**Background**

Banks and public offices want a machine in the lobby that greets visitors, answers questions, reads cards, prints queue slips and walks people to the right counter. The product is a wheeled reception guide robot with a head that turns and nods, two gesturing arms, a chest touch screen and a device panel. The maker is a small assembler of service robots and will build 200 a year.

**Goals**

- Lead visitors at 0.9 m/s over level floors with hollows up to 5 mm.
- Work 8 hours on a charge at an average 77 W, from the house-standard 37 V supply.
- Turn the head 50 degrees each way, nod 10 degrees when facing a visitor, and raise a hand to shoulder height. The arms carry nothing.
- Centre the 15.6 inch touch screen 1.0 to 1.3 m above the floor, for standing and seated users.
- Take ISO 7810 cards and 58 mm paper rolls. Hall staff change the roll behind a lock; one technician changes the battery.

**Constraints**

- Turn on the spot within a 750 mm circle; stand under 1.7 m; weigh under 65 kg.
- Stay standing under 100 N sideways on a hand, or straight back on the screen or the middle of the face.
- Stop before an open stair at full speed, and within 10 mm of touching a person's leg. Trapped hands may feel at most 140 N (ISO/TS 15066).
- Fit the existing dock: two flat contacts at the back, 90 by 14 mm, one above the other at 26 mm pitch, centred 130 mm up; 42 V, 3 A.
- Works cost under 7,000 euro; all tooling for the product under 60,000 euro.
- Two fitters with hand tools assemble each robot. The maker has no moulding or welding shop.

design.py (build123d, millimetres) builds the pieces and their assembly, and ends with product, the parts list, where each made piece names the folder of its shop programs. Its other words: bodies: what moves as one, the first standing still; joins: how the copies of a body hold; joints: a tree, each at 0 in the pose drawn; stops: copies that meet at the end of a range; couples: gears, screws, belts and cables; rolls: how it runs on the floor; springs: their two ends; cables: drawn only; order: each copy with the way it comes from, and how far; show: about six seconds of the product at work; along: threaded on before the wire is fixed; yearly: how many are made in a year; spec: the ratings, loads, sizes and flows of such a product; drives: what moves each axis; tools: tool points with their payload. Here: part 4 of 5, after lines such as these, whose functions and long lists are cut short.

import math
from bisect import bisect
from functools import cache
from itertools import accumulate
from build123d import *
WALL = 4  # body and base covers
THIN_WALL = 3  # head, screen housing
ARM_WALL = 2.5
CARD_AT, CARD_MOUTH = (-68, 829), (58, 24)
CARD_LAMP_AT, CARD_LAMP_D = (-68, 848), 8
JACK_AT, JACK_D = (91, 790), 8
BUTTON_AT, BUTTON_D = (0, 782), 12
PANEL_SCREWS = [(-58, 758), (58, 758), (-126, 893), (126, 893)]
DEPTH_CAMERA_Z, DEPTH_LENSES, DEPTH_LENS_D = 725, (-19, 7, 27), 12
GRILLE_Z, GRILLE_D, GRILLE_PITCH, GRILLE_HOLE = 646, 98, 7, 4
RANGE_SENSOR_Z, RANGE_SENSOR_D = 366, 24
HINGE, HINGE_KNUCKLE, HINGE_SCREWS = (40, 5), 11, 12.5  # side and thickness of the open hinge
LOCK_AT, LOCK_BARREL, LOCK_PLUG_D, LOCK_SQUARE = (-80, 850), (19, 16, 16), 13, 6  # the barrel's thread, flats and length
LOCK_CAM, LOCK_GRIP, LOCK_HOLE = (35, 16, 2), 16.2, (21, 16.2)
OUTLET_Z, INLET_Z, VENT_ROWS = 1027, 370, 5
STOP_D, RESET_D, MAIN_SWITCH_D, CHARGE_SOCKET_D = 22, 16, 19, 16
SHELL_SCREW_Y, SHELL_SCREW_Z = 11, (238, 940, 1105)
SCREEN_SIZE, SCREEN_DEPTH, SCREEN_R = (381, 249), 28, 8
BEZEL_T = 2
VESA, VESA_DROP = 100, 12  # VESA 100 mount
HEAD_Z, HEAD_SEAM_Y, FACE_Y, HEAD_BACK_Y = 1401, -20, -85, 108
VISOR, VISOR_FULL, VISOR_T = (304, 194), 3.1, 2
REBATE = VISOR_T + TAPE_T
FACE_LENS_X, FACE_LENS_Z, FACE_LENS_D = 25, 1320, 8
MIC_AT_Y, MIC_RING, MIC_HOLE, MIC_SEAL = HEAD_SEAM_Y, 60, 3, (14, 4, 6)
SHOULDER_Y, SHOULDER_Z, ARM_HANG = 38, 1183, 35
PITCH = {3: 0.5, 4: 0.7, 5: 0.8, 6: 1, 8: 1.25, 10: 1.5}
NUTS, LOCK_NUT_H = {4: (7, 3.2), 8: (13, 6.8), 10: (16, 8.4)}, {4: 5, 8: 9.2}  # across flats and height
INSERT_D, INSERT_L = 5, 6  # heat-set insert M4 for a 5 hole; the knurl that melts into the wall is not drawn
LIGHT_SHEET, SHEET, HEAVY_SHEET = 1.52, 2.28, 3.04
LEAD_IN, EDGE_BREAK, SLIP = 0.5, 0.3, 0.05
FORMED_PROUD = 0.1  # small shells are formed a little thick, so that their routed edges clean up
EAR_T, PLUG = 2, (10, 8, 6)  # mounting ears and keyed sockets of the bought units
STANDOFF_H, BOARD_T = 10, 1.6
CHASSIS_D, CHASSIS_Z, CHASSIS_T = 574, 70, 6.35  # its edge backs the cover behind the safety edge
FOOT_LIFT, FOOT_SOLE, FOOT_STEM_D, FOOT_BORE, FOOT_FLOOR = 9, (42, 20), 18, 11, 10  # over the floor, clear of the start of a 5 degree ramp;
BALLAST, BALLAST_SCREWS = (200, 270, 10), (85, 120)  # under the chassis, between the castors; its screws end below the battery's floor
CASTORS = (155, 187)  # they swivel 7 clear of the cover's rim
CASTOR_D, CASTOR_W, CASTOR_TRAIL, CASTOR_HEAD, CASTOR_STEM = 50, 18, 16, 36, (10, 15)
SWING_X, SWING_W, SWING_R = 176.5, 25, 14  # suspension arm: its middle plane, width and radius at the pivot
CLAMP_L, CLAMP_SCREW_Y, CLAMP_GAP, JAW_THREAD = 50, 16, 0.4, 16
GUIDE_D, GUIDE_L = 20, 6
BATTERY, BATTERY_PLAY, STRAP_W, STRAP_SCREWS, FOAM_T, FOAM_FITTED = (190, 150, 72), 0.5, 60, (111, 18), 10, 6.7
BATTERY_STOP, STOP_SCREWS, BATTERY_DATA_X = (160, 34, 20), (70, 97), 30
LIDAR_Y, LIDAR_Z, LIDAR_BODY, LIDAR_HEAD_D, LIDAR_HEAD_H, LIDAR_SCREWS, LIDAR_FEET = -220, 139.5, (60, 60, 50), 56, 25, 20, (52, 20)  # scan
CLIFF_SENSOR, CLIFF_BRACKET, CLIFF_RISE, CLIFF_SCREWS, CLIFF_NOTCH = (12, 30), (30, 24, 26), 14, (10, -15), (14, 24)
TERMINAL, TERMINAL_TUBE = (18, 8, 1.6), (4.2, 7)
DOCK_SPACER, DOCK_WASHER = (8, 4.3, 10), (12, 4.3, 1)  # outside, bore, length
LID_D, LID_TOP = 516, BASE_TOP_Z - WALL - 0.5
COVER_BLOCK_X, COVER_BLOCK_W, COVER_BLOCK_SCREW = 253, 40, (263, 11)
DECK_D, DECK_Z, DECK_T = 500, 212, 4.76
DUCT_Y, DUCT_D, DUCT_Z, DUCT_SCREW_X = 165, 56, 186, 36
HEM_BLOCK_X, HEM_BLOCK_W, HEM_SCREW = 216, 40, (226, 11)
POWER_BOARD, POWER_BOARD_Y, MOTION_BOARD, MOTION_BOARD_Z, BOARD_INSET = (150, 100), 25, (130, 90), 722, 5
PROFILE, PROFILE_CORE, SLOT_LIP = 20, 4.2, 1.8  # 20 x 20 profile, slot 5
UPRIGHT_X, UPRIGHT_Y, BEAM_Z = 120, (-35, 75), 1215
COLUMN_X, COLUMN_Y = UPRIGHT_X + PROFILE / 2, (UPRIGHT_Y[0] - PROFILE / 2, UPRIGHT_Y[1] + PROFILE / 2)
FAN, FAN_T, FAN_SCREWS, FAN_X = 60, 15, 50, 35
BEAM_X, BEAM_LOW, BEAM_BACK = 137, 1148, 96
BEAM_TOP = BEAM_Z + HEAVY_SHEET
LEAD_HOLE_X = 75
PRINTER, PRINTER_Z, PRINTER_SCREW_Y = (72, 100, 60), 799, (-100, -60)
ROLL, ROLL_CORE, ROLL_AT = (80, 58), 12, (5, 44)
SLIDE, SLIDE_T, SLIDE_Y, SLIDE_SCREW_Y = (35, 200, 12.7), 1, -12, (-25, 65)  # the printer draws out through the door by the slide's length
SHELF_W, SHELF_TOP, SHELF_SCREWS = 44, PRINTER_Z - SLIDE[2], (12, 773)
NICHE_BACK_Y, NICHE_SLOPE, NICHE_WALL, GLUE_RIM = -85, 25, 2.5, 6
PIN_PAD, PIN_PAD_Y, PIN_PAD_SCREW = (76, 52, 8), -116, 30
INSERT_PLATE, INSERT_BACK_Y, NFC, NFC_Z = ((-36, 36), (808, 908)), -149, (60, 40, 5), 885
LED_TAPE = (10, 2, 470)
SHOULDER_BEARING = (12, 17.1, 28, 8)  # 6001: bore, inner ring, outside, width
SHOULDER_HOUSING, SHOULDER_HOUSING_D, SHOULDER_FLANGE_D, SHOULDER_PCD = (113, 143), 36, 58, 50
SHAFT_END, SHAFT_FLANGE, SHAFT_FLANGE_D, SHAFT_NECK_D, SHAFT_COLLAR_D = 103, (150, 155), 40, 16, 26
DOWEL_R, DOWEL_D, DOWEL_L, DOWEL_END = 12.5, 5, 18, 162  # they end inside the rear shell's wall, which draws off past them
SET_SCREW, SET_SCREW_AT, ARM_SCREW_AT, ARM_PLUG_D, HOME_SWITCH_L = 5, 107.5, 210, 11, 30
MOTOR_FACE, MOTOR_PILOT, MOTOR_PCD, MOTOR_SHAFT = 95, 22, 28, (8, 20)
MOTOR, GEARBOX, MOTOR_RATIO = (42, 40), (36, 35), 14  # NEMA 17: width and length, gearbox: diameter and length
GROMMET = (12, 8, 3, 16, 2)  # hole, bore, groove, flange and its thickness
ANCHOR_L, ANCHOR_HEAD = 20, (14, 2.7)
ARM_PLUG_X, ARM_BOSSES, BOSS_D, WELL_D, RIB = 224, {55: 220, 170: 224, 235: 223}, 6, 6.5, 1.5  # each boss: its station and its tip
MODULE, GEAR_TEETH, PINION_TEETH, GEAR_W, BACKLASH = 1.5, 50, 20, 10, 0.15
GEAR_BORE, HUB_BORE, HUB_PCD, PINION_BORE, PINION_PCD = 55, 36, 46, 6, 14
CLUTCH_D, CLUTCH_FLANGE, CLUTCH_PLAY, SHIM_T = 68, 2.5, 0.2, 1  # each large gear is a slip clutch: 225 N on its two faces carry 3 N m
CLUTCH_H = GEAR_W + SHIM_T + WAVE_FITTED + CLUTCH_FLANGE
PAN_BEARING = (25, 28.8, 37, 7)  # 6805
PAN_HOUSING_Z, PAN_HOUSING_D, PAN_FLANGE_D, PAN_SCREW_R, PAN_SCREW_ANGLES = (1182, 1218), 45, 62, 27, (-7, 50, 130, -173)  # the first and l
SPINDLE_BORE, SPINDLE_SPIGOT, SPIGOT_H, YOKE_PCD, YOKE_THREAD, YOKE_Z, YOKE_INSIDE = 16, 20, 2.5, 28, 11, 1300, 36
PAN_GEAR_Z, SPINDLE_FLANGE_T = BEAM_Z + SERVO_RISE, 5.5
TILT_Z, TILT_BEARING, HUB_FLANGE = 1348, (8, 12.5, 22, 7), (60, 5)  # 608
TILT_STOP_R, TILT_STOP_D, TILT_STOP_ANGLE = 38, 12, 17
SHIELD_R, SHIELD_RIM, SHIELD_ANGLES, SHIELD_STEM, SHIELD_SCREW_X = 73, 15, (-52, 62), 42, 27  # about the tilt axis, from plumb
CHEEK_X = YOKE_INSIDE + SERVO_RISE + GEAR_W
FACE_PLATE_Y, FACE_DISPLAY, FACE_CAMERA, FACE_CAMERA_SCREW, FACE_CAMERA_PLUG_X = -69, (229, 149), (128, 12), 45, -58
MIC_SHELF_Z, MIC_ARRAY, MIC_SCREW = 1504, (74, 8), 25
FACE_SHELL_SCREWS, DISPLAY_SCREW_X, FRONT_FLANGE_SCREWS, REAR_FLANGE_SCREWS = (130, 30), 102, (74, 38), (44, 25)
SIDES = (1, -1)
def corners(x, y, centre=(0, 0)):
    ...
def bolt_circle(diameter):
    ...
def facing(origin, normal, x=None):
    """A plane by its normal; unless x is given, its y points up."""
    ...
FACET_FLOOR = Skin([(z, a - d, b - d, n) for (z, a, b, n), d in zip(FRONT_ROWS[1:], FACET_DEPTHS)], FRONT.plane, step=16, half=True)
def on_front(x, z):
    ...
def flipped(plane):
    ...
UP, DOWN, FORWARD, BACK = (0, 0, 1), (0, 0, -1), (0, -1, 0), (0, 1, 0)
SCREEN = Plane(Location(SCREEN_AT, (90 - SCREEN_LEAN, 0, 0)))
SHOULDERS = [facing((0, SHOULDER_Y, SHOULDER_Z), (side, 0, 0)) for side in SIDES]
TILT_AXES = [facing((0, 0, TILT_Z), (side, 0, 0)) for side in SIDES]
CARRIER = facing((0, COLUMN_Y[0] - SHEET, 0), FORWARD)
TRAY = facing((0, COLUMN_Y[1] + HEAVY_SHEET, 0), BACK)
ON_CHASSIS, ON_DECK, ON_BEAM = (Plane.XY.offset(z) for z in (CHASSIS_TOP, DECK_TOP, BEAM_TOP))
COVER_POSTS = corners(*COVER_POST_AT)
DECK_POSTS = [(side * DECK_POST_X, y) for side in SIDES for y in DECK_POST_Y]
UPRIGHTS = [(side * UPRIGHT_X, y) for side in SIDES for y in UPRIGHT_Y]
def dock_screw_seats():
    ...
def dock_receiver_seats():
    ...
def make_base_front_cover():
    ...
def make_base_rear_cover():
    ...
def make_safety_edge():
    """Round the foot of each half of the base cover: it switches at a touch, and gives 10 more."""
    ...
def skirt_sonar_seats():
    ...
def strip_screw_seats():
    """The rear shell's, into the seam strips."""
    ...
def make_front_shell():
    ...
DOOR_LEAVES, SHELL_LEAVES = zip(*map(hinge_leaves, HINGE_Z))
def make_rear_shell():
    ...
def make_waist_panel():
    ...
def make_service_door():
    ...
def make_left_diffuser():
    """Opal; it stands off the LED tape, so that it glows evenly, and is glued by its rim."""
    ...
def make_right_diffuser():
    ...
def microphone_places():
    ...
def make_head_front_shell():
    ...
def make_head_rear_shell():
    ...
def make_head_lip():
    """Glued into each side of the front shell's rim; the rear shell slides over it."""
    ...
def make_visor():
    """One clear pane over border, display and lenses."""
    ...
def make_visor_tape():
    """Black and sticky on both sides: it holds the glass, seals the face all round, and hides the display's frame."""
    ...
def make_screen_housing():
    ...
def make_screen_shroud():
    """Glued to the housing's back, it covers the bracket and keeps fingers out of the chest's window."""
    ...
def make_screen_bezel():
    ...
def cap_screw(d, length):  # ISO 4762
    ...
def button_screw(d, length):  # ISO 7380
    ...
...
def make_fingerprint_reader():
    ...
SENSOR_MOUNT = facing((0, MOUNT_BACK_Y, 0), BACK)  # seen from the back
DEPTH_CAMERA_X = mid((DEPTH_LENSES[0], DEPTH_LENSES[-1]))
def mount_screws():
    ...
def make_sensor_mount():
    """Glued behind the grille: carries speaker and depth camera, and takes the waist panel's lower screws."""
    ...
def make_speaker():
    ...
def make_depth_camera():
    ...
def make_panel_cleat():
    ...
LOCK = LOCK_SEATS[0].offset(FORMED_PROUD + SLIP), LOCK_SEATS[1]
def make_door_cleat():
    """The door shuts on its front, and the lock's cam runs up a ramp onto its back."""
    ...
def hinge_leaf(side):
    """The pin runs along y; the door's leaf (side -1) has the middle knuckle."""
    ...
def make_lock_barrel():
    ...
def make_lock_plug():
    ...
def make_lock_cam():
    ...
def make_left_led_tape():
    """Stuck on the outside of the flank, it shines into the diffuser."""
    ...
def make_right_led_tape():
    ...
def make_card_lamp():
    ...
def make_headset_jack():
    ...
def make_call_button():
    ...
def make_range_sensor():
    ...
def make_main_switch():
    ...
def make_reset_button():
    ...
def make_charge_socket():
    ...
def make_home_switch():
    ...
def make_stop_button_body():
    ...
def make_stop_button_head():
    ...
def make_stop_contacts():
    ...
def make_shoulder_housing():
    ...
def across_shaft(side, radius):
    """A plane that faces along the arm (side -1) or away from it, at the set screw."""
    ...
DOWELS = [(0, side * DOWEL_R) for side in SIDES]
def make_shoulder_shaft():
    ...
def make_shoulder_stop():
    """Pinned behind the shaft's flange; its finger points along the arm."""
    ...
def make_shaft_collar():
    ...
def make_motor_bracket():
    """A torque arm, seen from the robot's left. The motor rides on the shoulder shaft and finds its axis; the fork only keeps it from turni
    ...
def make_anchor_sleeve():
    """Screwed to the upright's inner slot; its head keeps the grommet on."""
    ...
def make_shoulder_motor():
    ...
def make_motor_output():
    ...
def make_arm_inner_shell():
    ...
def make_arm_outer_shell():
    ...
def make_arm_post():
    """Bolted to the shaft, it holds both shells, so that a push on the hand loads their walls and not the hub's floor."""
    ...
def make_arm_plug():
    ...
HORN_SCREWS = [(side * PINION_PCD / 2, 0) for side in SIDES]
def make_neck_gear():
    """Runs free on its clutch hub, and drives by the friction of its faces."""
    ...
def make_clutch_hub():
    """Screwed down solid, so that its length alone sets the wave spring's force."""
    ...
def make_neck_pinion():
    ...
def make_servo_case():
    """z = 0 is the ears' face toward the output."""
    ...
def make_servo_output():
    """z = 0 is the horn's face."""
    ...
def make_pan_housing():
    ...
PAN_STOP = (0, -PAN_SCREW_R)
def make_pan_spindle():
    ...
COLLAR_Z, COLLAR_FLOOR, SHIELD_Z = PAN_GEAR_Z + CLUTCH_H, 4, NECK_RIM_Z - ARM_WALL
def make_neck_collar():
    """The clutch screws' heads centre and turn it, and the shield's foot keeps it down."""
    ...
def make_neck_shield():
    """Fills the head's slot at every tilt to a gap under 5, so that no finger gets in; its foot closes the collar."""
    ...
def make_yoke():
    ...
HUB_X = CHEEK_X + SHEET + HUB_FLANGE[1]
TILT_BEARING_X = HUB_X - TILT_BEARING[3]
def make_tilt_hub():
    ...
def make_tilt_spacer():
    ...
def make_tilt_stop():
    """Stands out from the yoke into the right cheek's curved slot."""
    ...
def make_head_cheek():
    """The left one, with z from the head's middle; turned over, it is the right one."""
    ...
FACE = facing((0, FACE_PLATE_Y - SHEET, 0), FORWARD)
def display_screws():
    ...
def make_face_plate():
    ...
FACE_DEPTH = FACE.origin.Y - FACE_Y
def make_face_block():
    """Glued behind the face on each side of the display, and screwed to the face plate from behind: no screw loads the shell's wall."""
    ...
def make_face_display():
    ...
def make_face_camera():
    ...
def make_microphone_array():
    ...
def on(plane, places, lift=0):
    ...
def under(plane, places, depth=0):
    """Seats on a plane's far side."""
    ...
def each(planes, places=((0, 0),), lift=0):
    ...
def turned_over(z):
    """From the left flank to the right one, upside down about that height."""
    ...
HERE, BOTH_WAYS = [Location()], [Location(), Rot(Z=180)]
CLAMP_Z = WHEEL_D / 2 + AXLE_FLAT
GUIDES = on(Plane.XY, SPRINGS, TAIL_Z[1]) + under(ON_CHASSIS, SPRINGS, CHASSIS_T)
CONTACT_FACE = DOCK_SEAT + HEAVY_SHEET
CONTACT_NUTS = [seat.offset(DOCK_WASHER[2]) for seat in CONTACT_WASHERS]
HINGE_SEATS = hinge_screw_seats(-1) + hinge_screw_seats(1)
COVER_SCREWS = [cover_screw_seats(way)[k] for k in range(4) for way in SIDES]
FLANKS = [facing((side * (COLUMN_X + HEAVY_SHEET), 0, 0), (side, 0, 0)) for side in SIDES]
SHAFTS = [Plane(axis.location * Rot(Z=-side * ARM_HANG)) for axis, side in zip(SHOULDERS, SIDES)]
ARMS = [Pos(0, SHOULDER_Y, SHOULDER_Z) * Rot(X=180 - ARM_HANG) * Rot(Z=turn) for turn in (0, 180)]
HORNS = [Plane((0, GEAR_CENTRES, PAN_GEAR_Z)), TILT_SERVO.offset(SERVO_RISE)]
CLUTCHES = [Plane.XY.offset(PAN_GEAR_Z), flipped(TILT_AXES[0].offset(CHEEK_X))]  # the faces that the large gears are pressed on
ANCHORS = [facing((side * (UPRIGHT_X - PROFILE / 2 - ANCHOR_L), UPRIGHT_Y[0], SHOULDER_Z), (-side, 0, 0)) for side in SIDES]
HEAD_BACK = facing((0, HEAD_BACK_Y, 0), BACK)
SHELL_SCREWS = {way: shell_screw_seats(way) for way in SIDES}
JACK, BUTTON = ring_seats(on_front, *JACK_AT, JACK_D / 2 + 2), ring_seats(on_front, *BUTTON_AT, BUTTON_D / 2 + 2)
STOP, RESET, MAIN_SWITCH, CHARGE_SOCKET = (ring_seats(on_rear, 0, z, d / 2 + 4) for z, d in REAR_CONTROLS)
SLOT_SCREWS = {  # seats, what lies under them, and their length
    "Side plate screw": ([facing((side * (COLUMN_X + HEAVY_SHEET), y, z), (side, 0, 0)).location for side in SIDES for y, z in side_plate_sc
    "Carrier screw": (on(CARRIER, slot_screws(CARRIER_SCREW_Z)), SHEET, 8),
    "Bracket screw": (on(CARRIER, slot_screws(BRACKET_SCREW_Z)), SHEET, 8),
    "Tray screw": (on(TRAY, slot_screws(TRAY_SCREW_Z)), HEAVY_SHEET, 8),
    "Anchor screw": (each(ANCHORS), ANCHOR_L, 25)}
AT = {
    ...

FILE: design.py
    "Safety edge": BOTH_WAYS[::-1], "Dock receiver": each(dock_receiver_seats()),
    "Contact terminal": [seat.offset(NUTS[4][1]).location * Rot(Z=turn) for seat, turn in zip(CONTACT_NUTS, (0, 180))],
    "Deck": [Pos(Z=DECK_Z)], "Cable duct": on(ON_DECK, [(0, DUCT_Y)]), "Hem block": BOTH_WAYS,
    "Navigation PC": each([NAVIGATION_PC.plane]), "Converter": each([CONVERTER.plane]), "Contactor": each([CONTACTOR.plane]), "Safety controller": each([SAFETY_CONTROLLER.plane]),
    "Power board standoff": on(ON_DECK, board_holes(POWER_BOARD, (0, POWER_BOARD_Y))), "Power board": on(ON_DECK, [(0, POWER_BOARD_Y)], STANDOFF_H),

    "Upright": on(ON_DECK, UPRIGHTS), "Slot nut": [seat * Pos(Z=-t - SLOT_LIP) * Rot(Z=90) for seats, t, _ in SLOT_SCREWS.values() for seat in seats],
    "Side plate": [Plane.YZ.offset(x).location for x in (COLUMN_X, -COLUMN_X - HEAVY_SHEET)],
    "Seam block": [Pos(Z=z) * Rot(Z=turn) for turn in (0, 180) for z in SHELL_SCREW_Z[1:]],
    "Device carrier": each([CARRIER]), "ID scanner": on(CARRIER, [SCANNER_AT]), "Card reader": on(CARRIER, [CARD_AT]),
    "Printer shelf": HERE, **{f"Slide {part} rail": [Pos(Z=SHELF_TOP)] for part in ("fixed", "middle", "moving")}, "Receipt printer": [Pos(Z=PRINTER_Z)],
    "Paper roll": [Pos(-ROLL[1] / 2, ROLL_AT[0], PRINTER_Z + ROLL_AT[1]) * Rot(Y=90)],
    "Board tray": each([TRAY]), "Android board": each([ANDROID_BOARD.plane]), "Amplifier": each([AMPLIFIER.plane]), "USB hub": each([USB_HUB.plane]),
    "Motion board standoff": on(TRAY, board_holes(MOTION_BOARD, (0, MOTION_BOARD_Z))), "Motion board": on(TRAY, [(0, MOTION_BOARD_Z)], STANDOFF_H),
    "Fan": on(TRAY, [(side * FAN_X, OUTLET_Z) for side in SIDES]),
    "Screen bracket": HERE, "Screen housing": each([SCREEN]), "Screen shroud": each([SCREEN]), "Chest display": each([SCREEN]), "Screen bezel": each([SCREEN], lift=-BEZEL_T),

    "Front shell": HERE, "Left diffuser": HERE, "Right diffuser": HERE, "Left LED tape": HERE, "Right LED tape": HERE,
    "Lower seam strip": BOTH_WAYS, "Upper seam strip": BOTH_WAYS, "Top seam strip": BOTH_WAYS,
    "Skirt sonar": each(skirt_sonar_seats()), "Range sensor": each([FACET_FLOOR.seat(RANGE_SENSOR_Z, x=0)]),
    "Sensor mount": HERE, "Speaker": on(SENSOR_MOUNT, [(0, GRILLE_Z)]), "Depth camera": on(SENSOR_MOUNT, [(-DEPTH_CAMERA_X, DEPTH_CAMERA_Z)]),
    "Panel cleat": [Location(), turned_over(PANEL_SCREWS[-1][1])],
    "Waist panel": HERE, "Scanner window": HERE, "Scanner hood": HERE, "PIN niche": HERE, "PIN pad": each([niche_floor()]), "Slot insert": HERE,
    "NFC reader": [facing((0, INSERT_BACK_Y, NFC_Z), BACK).location], "Fingerprint reader": HERE, "Card lamp": each([on_front(*CARD_LAMP_AT)], lift=FORMED_PROUD + SLIP),
    "Headset jack": each(JACK[:1], lift=FORMED_PROUD), "Jack nut": each(JACK[1:]), "Call button": each(BUTTON[:1]), "Button nut": each(BUTTON[1:]),
    "Rear shell": HERE, "Service door": HERE, "Door cleat": HERE, "Door leaf": each(DOOR_LEAVES), "Shell leaf": each(SHELL_LEAVES),
    "Lock barrel": each(LOCK[:1]), "Lock plug": each(LOCK[:1]), "Lock cam": each(LOCK[:1]), "Lock nut": each(LOCK[1:]),
    "Reset button": each(RESET[:1]), "Reset nut": each(RESET[1:]),
    "Stop button body": each(STOP[:1]), "Stop button head": each(STOP[:1]), "Stop contacts": each(STOP[1:]),
    "Main switch": each(MAIN_SWITCH[:1]), "Switch nut": each(MAIN_SWITCH[1:]), "Charge socket": each(CHARGE_SOCKET[:1]), "Socket nut": each(CHARGE_SOCKET[1:]),

    "Shoulder beam": HERE, "Shoulder housing": each(HOUSINGS), "Shoulder shaft": each(SHAFTS), "Shaft collar": each(SHAFTS), "Shoulder stop": each(SHAFTS, lift=SHAFT_FLANGE[0] - CHASSIS_T),
    "Motor bracket": [Plane.YZ.offset(x).location * Pos(SHOULDER_Y, SHOULDER_Z) for x in (MOTOR_FACE, -MOTOR_FACE - HEAVY_SHEET)],
    "Anchor grommet": [Plane.YZ.offset(side * (MOTOR_FACE + HEAVY_SHEET / 2) + GROMMET[2] / 2).location * Pos(UPRIGHT_Y[0], SHOULDER_Z) for side in SIDES],
    "Anchor sleeve": each(ANCHORS, lift=-ANCHOR_L), "Shoulder motor": each(SHOULDERS, lift=MOTOR_FACE), "Motor output": each(SHAFTS, lift=MOTOR_FACE),
    "Home switch": on(Plane.XY, HOME_SWITCHES, SHOULDER_Z + SHAFT_COLLAR_D / 2 + 1.5),
    "Arm inner shell": ARMS, "Arm outer shell": ARMS, "Arm post": each(SHOULDERS), "Arm pin": each(SHAFTS, DOWELS, DOWEL_END - DOWEL_L), "Arm plug": each(SHOULDERS, lift=ARM_PLUG_X),
    "Beam bush": [Pos(side * LEAD_HOLE_X, 0, BEAM_TOP) for side in SIDES], "Neck bush": [Pos(Z=YOKE_Z + SPIGOT_H)],
    "Pan housing": HERE, "Pan spindle": HERE, "Pan circlip": [Pos(Z=PAN_HOUSING_Z[0]) * Rot(X=180)],
    "Servo case": each([PAN_SERVO, TILT_SERVO]), "Servo output": each(HORNS), "Neck pinion": each(HORNS),
    "Neck gear": [Pos(Z=PAN_GEAR_Z), TILT_AXES[0].offset(CHEEK_X - GEAR_W).location],
    "Clutch hub": each(CLUTCHES), "Clutch shim": each(CLUTCHES, lift=GEAR_W), "Clutch spring": each(CLUTCHES, lift=GEAR_W + SHIM_T),
    "Neck collar": [Pos(Z=COLLAR_Z)], "Neck shield": HERE, "Yoke": HERE, "Tilt hub": each(TILT_AXES), "Tilt spacer": each(TILT_AXES),
    "Tilt stop": on(TILT_AXES[1], [(-TILT_STOP_R, 0)]),
    "Head cheek": [Pos(Z=HEAD_Z) * Rot(Y=turn) for turn in (0, 180)],
    "Face plate": HERE, "Face display": each([FACE]), "Face camera": on(FACE, [(0, FACE_LENS_Z)]), "Microphone array": [Pos(0, MIC_AT_Y, MIC_SHELF_Z)],
    "Microphone seal": on(Plane.XY, microphone_places(), MIC_SHELF_Z + MIC_ARRAY[1]),
    "Head lip": [Pos(Y=HEAD_SEAM_Y) * turn * Pos(Y=-HEAD_SEAM_Y) for turn in BOTH_WAYS],
    "Head front shell": HERE, "Head rear shell": HERE, "Face block": on(FACE, spots(Pos(0, HEAD_Z), FACE_SHELL_SCREWS[0])),
    "Visor tape": on(FACE, [(0, HEAD_Z)], FACE_DEPTH - REBATE), "Visor": on(FACE, [(0, HEAD_Z)], FACE_DEPTH - VISOR_T)}

BEARINGS = {  # number, sizes, places; each stands on the face that seats, so that it comes out along its z
    "Shoulder": ("6001", SHOULDER_BEARING, [seat for axis in SHOULDERS for seat in (*on(axis, [(0, 0)], SHOULDER_HOUSING[1] - SHOULDER_BEARING[3]),
                                                                                   *under(axis, [(0, 0)], -SHOULDER_HOUSING[0] - SHOULDER_BEARING[3]))]),
    "Pan": ("6805", PAN_BEARING, [Pos(Z=PAN_HOUSING_Z[1] - PAN_BEARING[3]), Pos(Z=PAN_HOUSING_Z[0] + PAN_BEARING[3]) * Rot(X=180)]),
    "Tilt": ("608", TILT_BEARING, each(TILT_AXES, lift=TILT_BEARING_X))}

STANDARD = {  # standard, seats; screws and plain nuts in metal are set with medium thread lock, but for those of the covers and terminals
    "Castor nut": ("ISO4032 M10", on(ON_CHASSIS, corners(*CASTORS))),
    "Foot screw": ("ISO4762 M6x16", under(Plane.XY.offset(CHASSIS_Z), FEET, FOOT_FLOOR)),
    "Ballast screw": ("ISO4762 M6x16", under(Plane.XY.offset(CHASSIS_Z), corners(*BALLAST_SCREWS), BALLAST[2])),
    "Axle screw": ("ISO4762 M6x20", on(Plane.XY, corners(SWING_X, CLAMP_SCREW_Y), CLAMP_Z + CHASSIS_T)),  # tightened to 2.5 N m, the clamp holds 24 N m on the axle's flat
    "Fork screw": ("ISO4762 M6x10", under(ON_CHASSIS, fork_screws(), CHASSIS_T + HEAVY_SHEET)),
    "Guide screw": ("ISO7380 M5x12", [guide * Pos(Z=GUIDE_L) for guide in GUIDES]),
    "Strap screw": ("ISO4762 M5x8", on(ON_CHASSIS, corners(*STRAP_SCREWS), LIGHT_SHEET)),
    "Battery stop screw": ("ISO4762 M5x8", on(ON_CHASSIS, corners(*STOP_SCREWS)[1::2], SHEET)),
    "Lidar screw": ("ISO4762 M3x8", under(Plane.XY.offset(LIDAR_Z), corners(LIDAR_SCREWS, LIDAR_SCREWS, (0, LIDAR_Y)), SHEET)),
    "Lidar bracket screw": ("ISO4762 M4x8", on(ON_CHASSIS, lidar_feet(), SHEET)),
    "Chassis unit screw": ("ISO4762 M3x8", SENSOR_HUB.seats()),
    "Lid nut": ("CLINCH M3", [Pos(p.X, p.Y, LID_TOP) for p in WHEEL_DRIVER.holes()]),
    "Driver screw": ("ISO4762 M3x6", WHEEL_DRIVER.seats()),
    "Cliff screw": ("ISO4762 M3x6", each(CLIFFS, spots(Location(), *CLIFF_SCREWS), LIGHT_SHEET)),
    "Block insert": ("INSERT M4x6", under(ON_CHASSIS, corners(*COVER_BLOCK_SCREW))),
    "Cover insert": ("INSERT M4x6", each(COVER_SCREWS, lift=-WALL - 0.2)),
    "Cover block screw": ("ISO4762 M4x12", under(ON_CHASSIS, corners(*COVER_BLOCK_SCREW), CHASSIS_T)),
    "Cover post screw": ("ISO4762 M5x16", under(ON_CHASSIS, COVER_POSTS, CHASSIS_T)),
    "Deck post screw": ("ISO4762 M6x16", under(ON_CHASSIS, DECK_POSTS, CHASSIS_T)),
    "Contact screw": ("ISO10642 M4x25", each(dock_screw_seats(), lift=CONTACT_FACE)),
    "Contact nut": ("ISO4032 M4", each(CONTACT_NUTS)),  # tightened before the terminal goes on
    "Terminal nut": ("ISO4032 M4", each(CONTACT_NUTS, lift=NUTS[4][1] + TERMINAL[2])),
    "Lid screw": ("ISO7380 M5x12", on(Plane.XY, COVER_POSTS, LID_TOP)),
    "Base cover screw": ("ISO7380 M4x10", each(COVER_SCREWS)),
    "Deck screw": ("ISO4762 M6x16", on(ON_DECK, DECK_POSTS)),
    "Duct screw": ("ISO4762 M3x8", on(ON_DECK, spots(Pos(0, DUCT_Y), DUCT_SCREW_X), 3)),
    "Hem block screw": ("TAPPING 2.9x13", under(ON_DECK, corners(*HEM_SCREW), DECK_T)),
    "Hem insert": ("INSERT M4x6", [seat.offset(-WALL - 0.2).location for side in (0, 1) for seat in (SHELL_SCREWS[1][side], SHELL_SCREWS[-1][side])]),
    "Deck unit screw": ("ISO4762 M3x6", [seat for unit in DECK_UNITS for seat in unit.seats()]),
    "Power board screw": ("ISO4762 M3x6", on(ON_DECK, board_holes(POWER_BOARD, (0, POWER_BOARD_Y)), STANDOFF_H + BOARD_T)),
    "Upright screw": ("ISO4762 M5x16", under(ON_DECK, UPRIGHTS, DECK_T)),
    "Beam screw": ("ISO4762 M5x12", on(ON_BEAM, UPRIGHTS)),
    **{name: (f"ISO7380 M4x{length}", seats) for name, (seats, _, length) in SLOT_SCREWS.items()},
    "Seam block screw": ("TAPPING 2.9x13", [seat for flank in FLANKS for seat in under(flank, seam_block_screws(), HEAVY_SHEET)]),
    "Seam insert": ("INSERT M4x6", [SHELL_SCREWS[way][k].offset(-WALL - 0.2).location for k in (2, 4, 3, 5) for way in SIDES]),
    "Device screw": ("ISO4762 M3x8", under(CARRIER, [p for at, screws in CARRIED for p in corners(*screws, at)], SHEET)),
    "Front shelf screw": ("ISO7380 M4x8", on(CARRIER, spots(Location(), *SHELF_SCREWS))),
    "Rear shelf screw": ("ISO7380 M4x8", on(TRAY, spots(Location(), *SHELF_SCREWS))),
    "Slide screw": ("ISO7380 M4x6", [Pos(0, y, SHELF_TOP + SLIDE_T) for y in SLIDE_SCREW_Y]),
    "Printer screw": ("ISO7380 M4x6", under(Plane.XY.offset(PRINTER_Z), [(0, y) for y in PRINTER_SCREW_Y], SLIDE_T)),
    "Tray unit screw": ("ISO4762 M3x6", ANDROID_BOARD.seats() + AMPLIFIER.seats() + USB_HUB.seats()),
    "Motion board screw": ("ISO4762 M3x6", on(TRAY, board_holes(MOTION_BOARD, (0, MOTION_BOARD_Z)), STANDOFF_H + BOARD_T)),
    "Fan screw": ("ISO7380 M3x20", on(TRAY, fan_screws(), FAN_T)),
    "Screen screw": ("ISO7380 M4x12", under(SCREEN, corners(VESA / 2, VESA / 2, (0, -VESA_DROP)), SCREEN_DEPTH + SHEET)),
    "Mount screw": ("TAPPING 2.9x9.5", on(SENSOR_MOUNT, sum(mount_screws(), []), EAR_T)),
    "PIN pad screw": ("ISO7380 M3x8", under(niche_floor(), spots(Location(), PIN_PAD_SCREW), NICHE_WALL)),
    "Panel screw": ("TAPPING 2.9x13", each((on_front(*p) for p in PANEL_SCREWS), lift=FORMED_PROUD)),
    "Front shell screw": ("ISO7380 M4x10", each(SHELL_SCREWS[-1])),
    "Rear shell screw": ("ISO7380 M4x10", each(SHELL_SCREWS[1] + strip_screw_seats())),
    "Strip insert": ("INSERT M4x6", each(strip_screw_seats(), lift=-WALL - 0.2)),
    "Hinge screw": ("ISO10642 M4x16", each(HINGE_SEATS, lift=HINGE[1])),
    "Hinge nut": ("ISO10511 M4", each(map(flipped, HINGE_SEATS), lift=WALL + FORMED_PROUD + SLIP)),
    "Cam screw": ("ISO7380 M4x6", under(LOCK[0], [(0, 0)], LOCK_GRIP + LOCK_CAM[2])),
    "Housing screw": ("ISO4762 M4x16", each(HOUSINGS, HOUSING_SCREWS, SHOULDER_HOUSING[1])),
    "Housing nut": ("ISO10511 M4", [seat for housing in HOUSINGS for seat in under(housing, HOUSING_SCREWS, HEAVY_SHEET - BEAM_X)]),
    "Motor screw": ("ISO4762 M3x8", each(SHOULDERS, bolt_circle(MOTOR_PCD), MOTOR_FACE + HEAVY_SHEET)),
    "Collar set screw": ("ISO4026 M5x10", [shaft.location * across_shaft(-1, SHAFT_COLLAR_D / 2).location for shaft in SHAFTS]),
    "Home magnet": ("MAGNET 4x2", [shaft.location * across_shaft(1, SHAFT_COLLAR_D / 2 - 2).location for shaft in SHAFTS]),
    "Home switch nut": ("ISO4035 M8x1", on(ON_BEAM, HOME_SWITCHES) + under(ON_BEAM, HOME_SWITCHES, HEAVY_SHEET)),
    "Arm screw": ("ISO4762 M6x65", each(SHOULDERS, lift=ARM_SCREW_AT)),
    "Arm shell screw": ("TAPPING 2.9x9.5", [arm * facing((tip - ARM_WALL, 0, z), (-1, 0, 0)).location for arm in ARMS for z, tip in ARM_BOSSES.items()]),
    "Pan housing screw": ("ISO4762 M3x8", on(ON_BEAM, pan_screws())),
    "Pan stop screw": ("ISO4762 M4x5", under(Plane.XY.offset(PAN_GEAR_Z), [PAN_STOP], SPINDLE_FLANGE_T)),
    "Servo screw": ("ISO4762 M3x6", under(PAN_SERVO, servo_screws(), 2.5) + under(TILT_SERVO, servo_screws(), 2.5)),
    "Horn screw": ("ISO4762 M3x14", each(HORNS, HORN_SCREWS, GEAR_W)),
    "Pan gear screw": ("ISO4762 M4x22", on(CLUTCHES[0], bolt_circle(HUB_PCD), CLUTCH_H)),
    "Yoke screw": ("ISO4762 M4x12", on(Plane.XY, bolt_circle(YOKE_PCD), YOKE_Z + HEAVY_SHEET)),
    "Shield screw": ("TAPPING 2.9x13", on(Plane.XY, spots(Location(), SHIELD_SCREW_X), YOKE_Z + HEAVY_SHEET)),
    "Tilt gear screw": ("ISO7380 M4x25", on(CLUTCHES[1], bolt_circle(HUB_PCD), CLUTCH_H)),
    "Tilt hub screw": ("ISO4762 M4x8", under(TILT_AXES[1], bolt_circle(HUB_PCD), -CHEEK_X)),
    "Tilt bolt": ("ISO4762 M8x45", each(TILT_AXES, lift=HUB_X)),
    "Tilt nut": ("ISO10511 M8", each(map(flipped, TILT_AXES), lift=-YOKE_INSIDE)),
    "Tilt stop screw": ("ISO4762 M6x12", under(TILT_AXES[1], [(-TILT_STOP_R, 0)], -YOKE_INSIDE)),
    "Cheek nut": ("CLINCH M3", under(HEAD_BACK, [(-x, z) for x, z in corners(*REAR_FLANGE_SCREWS, (0, HEAD_Z))], THIN_WALL + SHEET)),
    "Face insert": ("INSERT M4x6", under(FACE, corners(*FACE_SHELL_SCREWS, (0, HEAD_Z)))),
    "Face unit screw": ("ISO4762 M3x8", under(FACE, display_screws()[1] + spots(Pos(0, FACE_LENS_Z), FACE_CAMERA_SCREW), SHEET)),
    "Microphone screw": ("ISO4762 M3x6", under(Plane.XY.offset(MIC_SHELF_Z), spots(Pos(0, MIC_AT_Y), MIC_SCREW), SHEET)),
    "Face plate screw": ("ISO4762 M3x10", under(FACE, display_screws()[0], 2 * SHEET)),
    "Head front screw": ("ISO4762 M4x8", under(FACE, corners(*FACE_SHELL_SCREWS, (0, HEAD_Z)), SHEET)),
    "Head rear screw": ("ISO7380 M3x8", on(HEAD_BACK, corners(*REAR_FLANGE_SCREWS, (0, HEAD_Z)), FORMED_PROUD))}

AT |= {name: seats for name, (_, seats) in STANDARD.items()}
AT |= {f"{joint} {ring} ring": seats for joint, (_, _, seats) in BEARINGS.items() for ring in ("inner", "outer")}


def standard(name):
    """The shape of a standard part, from its designation."""
    kind, size = STANDARD[name][0].split()
    d, length = [*map(float, size.lstrip("M").split("x")), 0][:2]
    return {"ISO4762": lambda: cap_screw(d, length), "ISO7380": lambda: button_screw(d, length), "ISO10642": lambda: sunk_screw(d, length), "ISO4026": lambda: set_screw(d, length),
            "TAPPING": lambda: tapping_screw(length), "ISO4032": lambda: nut(d, *NUTS[d]), "ISO4035": lambda: nut(d, 13, 4),
            "ISO10511": lambda: lock_nut(d, *NUTS[d], LOCK_NUT_H[d]), "MAGNET": lambda: pin(d, length), "INSERT": lambda: sleeve(INSERT_D, d, length, -length),
            "CLINCH": clinch_nut}[kind]()


if __name__ == "__main__":
    assembly = Compound(children=[
        AT["Chassis"][0] * make_chassis(),  # Chassis-1
        AT["Ballast plate"][0] * make_ballast_plate(),  # Ballast plate-1
        *[place * make_safety_foot() for place in AT["Safety foot"]],  # Safety foot
        *[place * make_castor_head() for place in AT["Castor head"]],  # Castor head
        *[place * make_castor_fork() for place in AT["Castor fork"]],  # Castor fork
        *[place * make_castor_wheel() for place in AT["Castor wheel"]],  # Castor wheel
        *[place * make_hub_stator() for place in AT["Hub stator"]],  # Hub stator
        *[place * make_hub_wheel() for place in AT["Hub wheel"]],  # Hub wheel
        *[place * make_suspension_arm() for place in AT["Suspension arm"]],  # Suspension arm
        *[place * make_pivot_bush() for place in AT["Pivot bush"]],  # Pivot bush
        *[place * make_axle_clamp() for place in AT["Axle clamp"]],  # Axle clamp
        *[place * make_pivot_fork() for place in AT["Pivot fork"]],  # Pivot fork
        *[place * make_pivot_pin() for place in AT["Pivot pin"]],  # Pivot pin
        *[place * circlip(9.6, 1, 1.8, 3.3, 3, 2.4, 1.5) for place in AT["Pivot circlip"]],  # Pivot circlip
        *[place * make_suspension_spring() for place in AT["Suspension spring"]],  # Suspension spring
        *[place * make_spring_guide() for place in AT["Spring guide"]],  # Spring guide
        *[place * make_battery_stop() for place in AT["Battery stop"]],  # Battery stop
        *[place * thumb_screw(5, 8) for place in AT["Battery thumb screw"]],  # Battery thumb screw
        AT["Battery"][0] * make_battery(),  # Battery-1
        AT["Battery strap"][0] * make_battery_strap(),  # Battery strap-1
        AT["Battery pad"][0] * make_battery_pad(),  # Battery pad-1
        AT["Wheel driver"][0] * WHEEL_DRIVER.shape(),  # Wheel driver-1
        AT["Sensor hub"][0] * SENSOR_HUB.shape(),  # Sensor hub-1
        AT["Lidar bracket"][0] * make_lidar_bracket(),  # Lidar bracket-1
        AT["Lidar"][0] * make_lidar(),  # Lidar-1
        *[place * make_cliff_bracket() for place in AT["Cliff bracket"]],  # Cliff bracket
        *[place * make_cliff_sensor() for place in AT["Cliff sensor"]],  # Cliff sensor
        *[place * panel_nut(CLIFF_SENSOR[0]) for place in AT["Cliff nut"]],  # Cliff nut
        *[place * make_cover_post() for place in AT["Cover post"]],  # Cover post
        *[place * make_deck_post() for place in AT["Deck post"]],  # Deck post
        *[place * make_cover_block() for place in AT["Cover block"]],  # Cover block
        AT["Base lid"][0] * make_base_lid(),  # Base lid-1
        AT["Base front cover"][0] * make_base_front_cover(),  # Base front cover-1
        AT["Base rear cover"][0] * make_base_rear_cover(),  # Base rear cover-1
        *[place * make_sonar() for place in AT["Base sonar"]],  # Base sonar

        *[place * make_safety_edge() for place in AT["Safety edge"]],  # Safety edge
        *[place * make_dock_receiver() for place in AT["Dock receiver"]],  # Dock receiver
        AT["Dock block"][0] * make_dock_block(),  # Dock block-1
        *[place * make_dock_contact() for place in AT["Dock contact"]],  # Dock contact
        *[place * sleeve(*DOCK_SPACER) for place in AT["Contact spacer"]],  # Contact spacer
        *[place * sleeve(*DOCK_WASHER) for place in AT["Contact washer"]],  # Contact washer
        *[place * make_contact_terminal() for place in AT["Contact terminal"]],  # Contact terminal
        AT["Deck"][0] * make_deck(),  # Deck-1
        AT["Cable duct"][0] * make_cable_duct(),  # Cable duct-1
        *[place * make_hem_block() for place in AT["Hem block"]],  # Hem block
        AT["Navigation PC"][0] * NAVIGATION_PC.shape(),  # Navigation PC-1
        AT["Converter"][0] * CONVERTER.shape(),  # Converter-1
        AT["Contactor"][0] * CONTACTOR.shape(),  # Contactor-1
        AT["Safety controller"][0] * SAFETY_CONTROLLER.shape(),  # Safety controller-1
        *[place * make_board_standoff() for place in AT["Power board standoff"]],  # Power board standoff
        AT["Power board"][0] * make_power_board(),  # Power board-1
        *[place * make_upright() for place in AT["Upright"]],  # Upright
        *[place * make_slot_nut() for place in AT["Slot nut"]],  # Slot nut
        *[place * make_side_plate() for place in AT["Side plate"]],  # Side plate
        *[place * make_seam_block() for place in AT["Seam block"]],  # Seam block
        AT["Device carrier"][0] * make_device_carrier(),  # Device carrier-1
        AT["ID scanner"][0] * make_id_scanner(),  # ID scanner-1
        AT["Card reader"][0] * make_card_reader(),  # Card reader-1
        AT["Printer shelf"][0] * make_printer_shelf(),  # Printer shelf-1
        AT["Slide fixed rail"][0] * make_slide_fixed_rail(),  # Slide fixed rail-1
        AT["Slide middle rail"][0] * make_slide_middle_rail(),  # Slide middle rail-1
        AT["Slide moving rail"][0] * make_slide_moving_rail(),  # Slide moving rail-1
        AT["Receipt printer"][0] * make_receipt_printer(),  # Receipt printer-1
        AT["Paper roll"][0] * sleeve(ROLL[0], ROLL_CORE, ROLL[1]),  # Paper roll-1
        AT["Board tray"][0] * make_board_tray(),  # Board tray-1
        AT["Android board"][0] * ANDROID_BOARD.shape(),  # Android board-1
        AT["Amplifier"][0] * AMPLIFIER.shape(),  # Amplifier-1
        AT["USB hub"][0] * USB_HUB.shape(),  # USB hub-1
        *[place * make_board_standoff() for place in AT["Motion board standoff"]],  # Motion board standoff
        AT["Motion board"][0] * make_motion_board(),  # Motion board-1
        *[place * make_fan() for place in AT["Fan"]],  # Fan
        AT["Screen bracket"][0] * make_screen_bracket(),  # Screen bracket-1
        AT["Screen housing"][0] * make_screen_housing(),  # Screen housing-1
        AT["Screen shroud"][0] * make_screen_shroud(),  # Screen shroud-1
        AT["Chest display"][0] * make_chest_display(),  # Chest display-1
        AT["Screen bezel"][0] * make_screen_bezel(),  # Screen bezel-1
        AT["Front shell"][0] * make_front_shell(),  # Front shell-1
        *[place * make_lower_seam_strip() for place in AT["Lower seam strip"]],  # Lower seam strip
        *[place * make_upper_seam_strip() for place in AT["Upper seam strip"]],  # Upper seam strip
        *[place * make_top_seam_strip() for place in AT["Top seam strip"]],  # Top seam strip
        AT["Left diffuser"][0] * make_left_diffuser(),  # Left diffuser-1
        AT["Right diffuser"][0] * make_right_diffuser(),  # Right diffuser-1
        AT["Left LED tape"][0] * make_left_led_tape(),  # Left LED tape-1
        AT["Right LED tape"][0] * make_right_led_tape(),  # Right LED tape-1
        *[place * make_sonar() for place in AT["Skirt sonar"]],  # Skirt sonar
        AT["Range sensor"][0] * make_range_sensor(),  # Range sensor-1
        AT["Sensor mount"][0] * make_sensor_mount(),  # Sensor mount-1
        AT["Speaker"][0] * make_speaker(),  # Speaker-1
        AT["Depth camera"][0] * make_depth_camera(),  # Depth camera-1
        *[place * make_panel_cleat() for place in AT["Panel cleat"]],  # Panel cleat
        AT["Waist panel"][0] * make_waist_panel(),  # Waist panel-1
        AT["Scanner window"][0] * make_scanner_window(),  # Scanner window-1
        AT["Scanner hood"][0] * make_scanner_hood(),  # Scanner hood-1
        AT["PIN niche"][0] * make_pin_niche(),  # PIN niche-1
        AT["PIN pad"][0] * make_pin_pad(),  # PIN pad-1
        AT["Slot insert"][0] * make_slot_insert(),  # Slot insert-1
        AT["NFC reader"][0] * make_nfc_reader(),  # NFC reader-1
        AT["Fingerprint reader"][0] * make_fingerprint_reader(),  # Fingerprint reader-1
        AT["Card lamp"][0] * make_card_lamp(),  # Card lamp-1
        AT["Headset jack"][0] * make_headset_jack(),  # Headset jack-1
        AT["Jack nut"][0] * panel_nut(JACK_D),  # Jack nut-1
        AT["Call button"][0] * make_call_button(),  # Call button-1
        AT["Button nut"][0] * panel_nut(BUTTON_D),  # Button nut-1
        AT["Rear shell"][0] * make_rear_shell(),  # Rear shell-1
        AT["Service door"][0] * make_service_door(),  # Service door-1
        AT["Door cleat"][0] * make_door_cleat(),  # Door cleat-1
        *[place * hinge_leaf(-1) for place in AT["Door leaf"]],  # Door leaf
        *[place * hinge_leaf(1) for place in AT["Shell leaf"]],  # Shell leaf
        AT["Lock barrel"][0] * make_lock_barrel(),  # Lock barrel-1
        AT["Lock plug"][0] * make_lock_plug(),  # Lock plug-1
        AT["Lock cam"][0] * make_lock_cam(),  # Lock cam-1
        AT["Lock nut"][0] * panel_nut(LOCK_BARREL[0]),  # Lock nut-1
        AT["Reset button"][0] * make_reset_button(),  # Reset button-1
        AT["Reset nut"][0] * panel_nut(RESET_D),  # Reset nut-1
        AT["Stop button body"][0] * make_stop_button_body(),  # Stop button body-1
        AT["Stop button head"][0] * make_stop_button_head(),  # Stop button head-1
        AT["Stop contacts"][0] * make_stop_contacts(),  # Stop contacts-1
        AT["Main switch"][0] * make_main_switch(),  # Main switch-1
        AT["Switch nut"][0] * panel_nut(MAIN_SWITCH_D),  # Switch nut-1
        AT["Charge socket"][0] * make_charge_socket(),  # Charge socket-1
        AT["Socket nut"][0] * panel_nut(CHARGE_SOCKET_D),  # Socket nut-1
        AT["Shoulder beam"][0] * make_shoulder_beam(),  # Shoulder beam-1
        *[place * make_shoulder_housing() for place in AT["Shoulder housing"]],  # Shoulder housing
        *[place * make_shoulder_shaft() for place in AT["Shoulder shaft"]],  # Shoulder shaft
        *[place * make_shoulder_stop() for place in AT["Shoulder stop"]],  # Shoulder stop
        *[place * make_shaft_collar() for place in AT["Shaft collar"]],  # Shaft collar
        *[place * make_motor_bracket() for place in AT["Motor bracket"]],  # Motor bracket
        *[place * make_grommet() for place in AT["Anchor grommet"]],  # Anchor grommet
        *[place * make_anchor_sleeve() for place in AT["Anchor sleeve"]],  # Anchor sleeve
        *[place * make_shoulder_motor() for place in AT["Shoulder motor"]],  # Shoulder motor
        *[place * make_motor_output() for place in AT["Motor output"]],  # Motor output
        *[place * make_home_switch() for place in AT["Home switch"]],  # Home switch
        *[place * make_arm_inner_shell() for place in AT["Arm inner shell"]],  # Arm inner shell
        *[place * make_arm_outer_shell() for place in AT["Arm outer shell"]],  # Arm outer shell
        *[place * make_arm_post() for place in AT["Arm post"]],  # Arm post
        *[place * pin(DOWEL_D, DOWEL_L) for place in AT["Arm pin"]],  # Arm pin
        *[place * make_arm_plug() for place in AT["Arm plug"]],  # Arm plug
        *[place * make_cable_bush() for place in AT["Beam bush"]],  # Beam bush
        AT["Neck bush"][0] * make_cable_bush(),  # Neck bush-1
        AT["Pan housing"][0] * make_pan_housing(),  # Pan housing-1
        AT["Pan spindle"][0] * make_pan_spindle(),  # Pan spindle-1
        AT["Pan circlip"][0] * circlip(23.9, 1.2, 3, 4.4, 4, 4.2, 2),  # Pan circlip-1
        *[place * make_servo_case() for place in AT["Servo case"]],  # Servo case
        *[place * make_servo_output() for place in AT["Servo output"]],  # Servo output
        *[place * make_neck_pinion() for place in AT["Neck pinion"]],  # Neck pinion
        *[place * make_neck_gear() for place in AT["Neck gear"]],  # Neck gear
        *[place * make_clutch_hub() for place in AT["Clutch hub"]],  # Clutch hub
        *[place * sleeve(CLUTCH_D, GEAR_BORE, SHIM_T) for place in AT["Clutch shim"]],  # Clutch shim
        *[place * make_wave_spring() for place in AT["Clutch spring"]],  # Clutch spring
        AT["Neck collar"][0] * make_neck_collar(),  # Neck collar-1
        AT["Neck shield"][0] * make_neck_shield(),  # Neck shield-1
        AT["Yoke"][0] * make_yoke(),  # Yoke-1
        *[place * make_tilt_hub() for place in AT["Tilt hub"]],  # Tilt hub
        *[place * make_tilt_spacer() for place in AT["Tilt spacer"]],  # Tilt spacer
        AT["Tilt stop"][0] * make_tilt_stop(),  # Tilt stop-1
        *[place * make_head_cheek() for place in AT["Head cheek"]],  # Head cheek
        AT["Face plate"][0] * make_face_plate(),  # Face plate-1
        AT["Face display"][0] * make_face_display(),  # Face display-1
        AT["Face camera"][0] * make_face_camera(),  # Face camera-1
        AT["Microphone array"][0] * make_microphone_array(),  # Microphone array-1
        *[place * sleeve(*MIC_SEAL) for place in AT["Microphone seal"]],  # Microphone seal
        AT["Head front shell"][0] * make_head_front_shell(),  # Head front shell-1
        *[place * make_head_lip() for place in AT["Head lip"]],  # Head lip
        AT["Head rear shell"][0] * make_head_rear_shell(),  # Head rear shell-1
        *[place * make_face_block() for place in AT["Face block"]],  # Face block
        AT["Visor tape"][0] * make_visor_tape(),  # Visor tape-1
        AT["Visor"][0] * make_visor(),  # Visor-1
        *[place * standard("Castor nut") for place in AT["Castor nut"]],  # Castor nut
        *[place * standard("Foot screw") for place in AT["Foot screw"]],  # Foot screw
        *[place * standard("Ballast screw") for place in AT["Ballast screw"]],  # Ballast screw
        *[place * standard("Axle screw") for place in AT["Axle screw"]],  # Axle screw
        *[place * standard("Fork screw") for place in AT["Fork screw"]],  # Fork screw
        *[place * standard("Guide screw") for place in AT["Guide screw"]],  # Guide screw
        *[place * standard("Strap screw") for place in AT["Strap screw"]],  # Strap screw
        *[place * standard("Battery stop screw") for place in AT["Battery stop screw"]],  # Battery stop screw
        *[place * standard("Lidar screw") for place in AT["Lidar screw"]],  # Lidar screw
        *[place * standard("Lidar bracket screw") for place in AT["Lidar bracket screw"]],  # Lidar bracket screw
        *[place * standard("Chassis unit screw") for place in AT["Chassis unit screw"]],  # Chassis unit screw
        *[place * standard("Lid nut") for place in AT["Lid nut"]],  # Lid nut
        *[place * standard("Driver screw") for place in AT["Driver screw"]],  # Driver screw
        *[place * standard("Cliff screw") for place in AT["Cliff screw"]],  # Cliff screw
        *[place * standard("Block insert") for place in AT["Block insert"]],  # Block insert
        *[place * standard("Cover insert") for place in AT["Cover insert"]],  # Cover insert
        *[place * standard("Cover block screw") for place in AT["Cover block screw"]],  # Cover block screw
        *[place * standard("Cover post screw") for place in AT["Cover post screw"]],  # Cover post screw
        *[place * standard("Deck post screw") for place in AT["Deck post screw"]],  # Deck post screw
        *[place * standard("Contact screw") for place in AT["Contact screw"]],  # Contact screw
        *[place * standard("Contact nut") for place in AT["Contact nut"]],  # Contact nut
        *[place * standard("Terminal nut") for place in AT["Terminal nut"]],  # Terminal nut
        *[place * standard("Lid screw") for place in AT["Lid screw"]],  # Lid screw
        *[place * standard("Base cover screw") for place in AT["Base cover screw"]],  # Base cover screw
        *[place * standard("Deck screw") for place in AT["Deck screw"]],  # Deck screw
        *[place * standard("Duct screw") for place in AT["Duct screw"]],  # Duct screw
        *[place * standard("Hem block screw") for place in AT["Hem block screw"]],  # Hem block screw
        *[place * standard("Hem insert") for place in AT["Hem insert"]],  # Hem insert
        *[place * standard("Deck unit screw") for place in AT["Deck unit screw"]],  # Deck unit screw
        *[place * standard("Power board screw") for place in AT["Power board screw"]],  # Power board screw
        *[place * standard("Upright screw") for place in AT["Upright screw"]],  # Upright screw
        *[place * standard("Beam screw") for place in AT["Beam screw"]],  # Beam screw
        *[place * standard("Side plate screw") for place in AT["Side plate screw"]],  # Side plate screw
        *[place * standard("Carrier screw") for place in AT["Carrier screw"]],  # Carrier screw
        *[place * standard("Bracket screw") for place in AT["Bracket screw"]],  # Bracket screw
        *[place * standard("Tray screw") for place in AT["Tray screw"]],  # Tray screw
        *[place * standard("Seam block screw") for place in AT["Seam block screw"]],  # Seam block screw
        *[place * standard("Seam insert") for place in AT["Seam insert"]],  # Seam insert
        *[place * standard("Device screw") for place in AT["Device screw"]],  # Device screw
        *[place * standard("Front shelf screw") for place in AT["Front shelf screw"]],  # Front shelf screw
        *[place * standard("Rear shelf screw") for place in AT["Rear shelf screw"]],  # Rear shelf screw
        *[place * standard("Slide screw") for place in AT["Slide screw"]],  # Slide screw
        *[place * standard("Printer screw") for place in AT["Printer screw"]],  # Printer screw
        *[place * standard("Tray unit screw") for place in AT["Tray unit screw"]],  # Tray unit screw
        *[place * standard("Motion board screw") for place in AT["Motion board screw"]],  # Motion board screw
        *[place * standard("Fan screw") for place in AT["Fan screw"]],  # Fan screw
        *[place * standard("Screen screw") for place in AT["Screen screw"]],  # Screen screw
        *[place * standard("Mount screw") for place in AT["Mount screw"]],  # Mount screw
        *[place * standard("PIN pad screw") for place in AT["PIN pad screw"]],  # PIN pad screw
        *[place * standard("Panel screw") for place in AT["Panel screw"]],  # Panel screw
        *[place * standard("Front shell screw") for place in AT["Front shell screw"]],  # Front shell screw
        *[place * standard("Rear shell screw") for place in AT["Rear shell screw"]],  # Rear shell screw
        *[place * standard("Strip insert") for place in AT["Strip insert"]],  # Strip insert
        *[place * standard("Hinge screw") for place in AT["Hinge screw"]],  # Hinge screw
        *[place * standard("Hinge nut") for place in AT["Hinge nut"]],  # Hinge nut
        AT["Cam screw"][0] * standard("Cam screw"),  # Cam screw-1
        *[place * standard("Housing screw") for place in AT["Housing screw"]],  # Housing screw
        *[place * standard("Housing nut") for place in AT["Housing nut"]],  # Housing nut
        *[place * standard("Motor screw") for place in AT["Motor screw"]],  # Motor screw
        *[place * standard("Anchor screw") for place in AT["Anchor screw"]],  # Anchor screw
        *[place * standard("Collar set screw") for place in AT["Collar set screw"]],  # Collar set screw
        *[place * standard("Home magnet") for place in AT["Home magnet"]],  # Home magnet
        *[place * standard("Home switch nut") for place in AT["Home switch nut"]],  # Home switch nut
        *[place * standard("Arm screw") for place in AT["Arm screw"]],  # Arm screw
        *[place * standard("Arm shell screw") for place in AT["Arm shell screw"]],  # Arm shell screw
        *[place * standard("Pan housing screw") for place in AT["Pan housing screw"]],  # Pan housing screw
        AT["Pan stop screw"][0] * standard("Pan stop screw"),  # Pan stop screw-1
        *[place * standard("Servo screw") for place in AT["Servo screw"]],  # Servo screw
        *[place * standard("Horn screw") for place in AT["Horn screw"]],  # Horn screw
        *[place * standard("Pan gear screw") for place in AT["Pan gear screw"]],  # Pan gear screw
        *[place * standard("Yoke screw") for place in AT["Yoke screw"]],  # Yoke screw
        *[place * standard("Shield screw") for place in AT["Shield screw"]],  # Shield screw
        *[place * standard("Tilt gear screw") for place in AT["Tilt gear screw"]],  # Tilt gear screw
        *[place * standard("Tilt hub screw") for place in AT["Tilt hub screw"]],  # Tilt hub screw
        *[place * standard("Tilt bolt") for place in AT["Tilt bolt"]],  # Tilt bolt
        *[place * standard("Tilt nut") for place in AT["Tilt nut"]],  # Tilt nut
        AT["Tilt stop screw"][0] * standard("Tilt stop screw"),  # Tilt stop screw-1
        *[place * standard("Cheek nut") for place in AT["Cheek nut"]],  # Cheek nut
        *[place * standard("Face insert") for place in AT["Face insert"]],  # Face insert
        *[place * standard("Face unit screw") for place in AT["Face unit screw"]],  # Face unit screw
        *[place * standard("Microphone screw") for place in AT["Microphone screw"]],  # Microphone screw
        *[place * standard("Face plate screw") for place in AT["Face plate screw"]],  # Face plate screw
        *[place * standard("Head front screw") for place in AT["Head front screw"]],  # Head front screw
        *[place * standard("Head rear screw") for place in AT["Head rear screw"]],  # Head rear screw
        *[place * inner_ring(SHOULDER_BEARING) for place in AT["Shoulder inner ring"]],  # Shoulder inner ring
        *[place * outer_ring(SHOULDER_BEARING) for place in AT["Shoulder outer ring"]],  # Shoulder outer ring
        *[place * inner_ring(PAN_BEARING) for place in AT["Pan inner ring"]],  # Pan inner ring
        *[place * outer_ring(PAN_BEARING) for place in AT["Pan outer ring"]],  # Pan outer ring
        *[place * inner_ring(TILT_BEARING) for place in AT["Tilt inner ring"]],  # Tilt inner ring
        *[place * outer_ring(TILT_BEARING) for place in AT["Tilt outer ring"]],  # Tilt outer ring
    ])


# ---------------------------------------------------------------- The product
def copies(*names):
    return [f"{name}-{k + 1}" for name in names for k in range(len(AT[name]))]


def share(k, *names, of=2):
    """The k-th share of each name's copies: 0 is the left limb's or the pan axis', 1 the right limb's or the tilt axis'."""
    return [copy for name in names for i, copy in enumerate(copies(name)) if i * of // len(AT[name]) == k]


def place_of(copy):
    name, number = copy.rsplit("-", 1)
    return AT[name][int(number) - 1]


def xyz(vector):
    return [round(v, 3) + 0 for v in vector]


def made(material, finish, *names):
    return {name: {"folder": name.lower().replace(" ", "_"), "material": material, "finish": finish} for name in names}


def bought(what, material, finish, grams, threads=(), **more):
    return {"bought": what, "material": material, "finish": finish, "grams": grams, **({"threads": list(threads)} if threads else {}), **more}


def thread(d, start, end, male=False, pitch=None, at=(0, 0)):
    return {"male": male, "d": d, "pitch": pitch or PITCH[d], "from": [*xyz(at), start], "to": [*xyz(at), end]}


def sockets(d, places, start, end):
    return [thread(d, start, end, at=p) for p in places]


def panel_pair(name, nut_name, what, finish, grams, d, length):
    return {name: bought(what, "brass", finish, grams, [thread(d, 0, -length, True, 1)]),
            nut_name: bought(f"panel nut M{d} x 1", "brass", "nickel", round(d / 8, 1), [thread(d, 0, 3, pitch=1)])}


CASTOR = "swivel castor, rubber-tyred wheel 50 x 18, 70 high, stem M10 x 15, for 40 kg"
HUB_MOTOR = "brushless hub servo motor 5.5 inch, 36 V, 4 A, 3 N m (8 peak), with encoder, Hall sensors and rubber tyre"
STEPPER = f"NEMA 17 stepper motor 1.5 A, 0.45 N m, with planetary gearbox {MOTOR_RATIO}:1, shaft 8 with flat"
BUS_SERVO = "RS-485 bus servo 12 V, 2.5 A, metal gears 345:1, 1.1 N m (3 stall), absolute 360 degree encoder"
STOP_BUTTON = "emergency stop button 22 mm, 40 mm head, twist release"
SONAR = bought("ultrasonic range sensor 5 V, 1.5 m, two 16 mm transducers", "ABS", "dark grey plastic", 14)
STANDOFF = bought("male-female hexagon standoff M3 x 10 + 6, 5.5 across flats, brass", "brass", "brass", 2.2, [thread(3, 0, -6, True), thread(3, STANDOFF_H, STANDOFF_H - 6)])
LED_STRIP = bought(f"self-adhesive COB LED tape 12 V 3 W, 10 x {LED_TAPE[2]}, red", "silicone", "#ff4060 plastic", 13)
BALL_SLIDE = "full-extension ball slide 35 x 200 for 20 kg, with end stops and hold-in detent"
TORQUE_HINGE = "torque hinge 40 x 40, 0.5 N m"
CAM_LOCK = "quarter-turn cam lock 19 x 16 with key and detent"
CABLE_BUSH = bought("push-in rubber cable bush for a 16 mm hole", "rubber", "black rubber", 0.7)
WHITE, BLACK = "#f2f2f4 paint", "black plastic"

PIECES = {
    **made("ABS", WHITE, "Front shell", "Rear shell", "Waist panel", "Service door", "Head front shell", "Head rear shell", "Screen housing"),
    **made("ABS", "#f2f2f4 plastic", "Arm inner shell", "Arm outer shell"),
    **made("resin", WHITE, "PIN niche", "Slot insert"),
    **made("resin", BLACK, "Scanner hood"),
    **made("ABS", "black paint", "Base front cover", "Base rear cover"),
    **made("acrylic", BLACK, "Screen bezel"),
    **made("acrylic", "clear", "Scanner window"),
    **made("PETG", "#f2f2f4 plastic", "Screen shroud"),
    **made("acrylic", "#ff6f86 plastic", "Left diffuser", "Right diffuser"),
    **made("PETG", BLACK, "Dock block", "Cable duct", "Cover block", "Hem block", "Seam block", "Sensor mount", "Panel cleat", "Door cleat", "Neck collar", "Neck shield",
           "Lower seam strip", "Upper seam strip", "Top seam strip", "Head lip", "Face block"),
    **made("mild steel S235", "black paint", "Chassis", "Ballast plate"),
    **made("mild steel S235", "zinc steel", "Axle clamp", "Pivot fork", "Battery stop", "Battery strap", "Lidar bracket", "Shoulder beam", "Motor bracket", "Yoke",
           "Cliff bracket", "Printer shelf", "Shoulder stop"),
    **made("aluminium 5052-H32", "black anodised aluminium", "Deck", "Base lid"),
    **made("aluminium 5052-H32", "aluminium", "Side plate", "Board tray", "Device carrier", "Screen bracket", "Head cheek", "Face plate"),
    **made("aluminium 6061-T6", "aluminium", "Suspension arm", "Cover post", "Shoulder housing", "Pan housing", "Pan spindle", "Tilt hub", "Tilt spacer", "Clutch hub", "Anchor sleeve"),
    **made("aluminium 6061-T6", "black anodised aluminium", "Deck post", "Safety foot"),
    **made("aluminium 6063-T6", "aluminium", "Upright"),
    **made("free-cutting steel 11SMnPb30", "blackened steel", "Pivot pin", "Spring guide", "Shoulder shaft", "Shaft collar", "Arm post", "Neck pinion", "Tilt stop"),
    **made("acetal (POM)", "white plastic", "Neck gear"),
    **made("spring steel", "steel", "Suspension spring"),
    **made("brass C260", "nickel", "Dock contact"),
    **made("foam", "black foam", "Battery pad"),  # soft polyurethane, squeezed by a third
    **made("foam", "black foam", "Visor tape"),  # closed-cell acrylic, adhesive on both sides
    **made("FR4", "green", "Power board", "Motion board"),
    **{name: {"bought": designation} for name, (designation, _) in STANDARD.items()},
    **{f"{joint} {ring} ring": {"bought": f"BEARING {number}"} for joint, (number, _, _) in BEARINGS.items() for ring in ("inner", "outer")},
    "Castor head": bought(CASTOR, "zinc steel", "zinc steel", 37, [thread(10, 0, CASTOR_STEM[1], True)]),
    "Castor fork": bought(CASTOR, "zinc steel", "zinc steel", 57),
    "Castor wheel": bought(CASTOR, "rubber", "grey", 32),
    "Hub stator": bought(HUB_MOTOR, "steel", "steel", 1000),
    "Hub wheel": bought(HUB_MOTOR, "aluminium", "black rubber", 900),
    "Pivot bush": bought("flanged plain bush 10 x 12 x 7, flange 18, plastic", "filled pa6 with solid lubricant", "dark grey plastic", 0.56),
    "Pivot circlip": bought("shaft circlip DIN 471 10 x 1, groove 9.6 x 1.1", "spring steel", "blackened spring steel", 0.34, flexible=True),
    "Pan circlip": bought("shaft circlip DIN 471 25 x 1.2, groove 23.9 x 1.3", "spring steel", "blackened spring steel", 1.8, flexible=True),
    "Slot nut": bought("T-slot nut for profile, slot 5, M4, drop-in with ball, steel", "mild steel", "zinc steel", 2.4, [thread(4, 0.8, -3.7)]),
    "Power board standoff": STANDOFF, "Motion board standoff": STANDOFF,
    "Battery": bought("lithium-ion battery pack 37 V 20.8 Ah with protection board, thermistor and charge gauge on RS-485", "ABS", "#2456a8 plastic", 4600),
    "Wheel driver": bought("dual hub motor servo driver 24 to 48 V, 2 x 15 A, CAN, with two stop inputs, a slow input and a braking ramp", "aluminium", "black anodised aluminium", 430),
    "Sensor hub": bought("sensor interface 5 V 2 W, 10 inputs, RS-485", "ABS", "grey plastic", 80),
    "Safety controller": bought("safety controller 24 V 3 W, PL d, 20 ms: two 8k2 edge inputs, 8 sensor inputs, 2 force-guided relays, 1 switched output", "PC", "yellow plastic", 180),
    "Lidar": bought("lidar 12 V 3 W, 905 nm, 270 degrees, 20 m, with a protective field output", "aluminium", BLACK, 230, sockets(3, corners(LIDAR_SCREWS, LIDAR_SCREWS), 0, 8)),
    **panel_pair("Cliff sensor", "Cliff nut", "laser time-of-flight sensor M12, 24 V, 0.05 to 2 m, 100 Hz, with a taught switching output", "nickel", 16, *CLIFF_SENSOR),
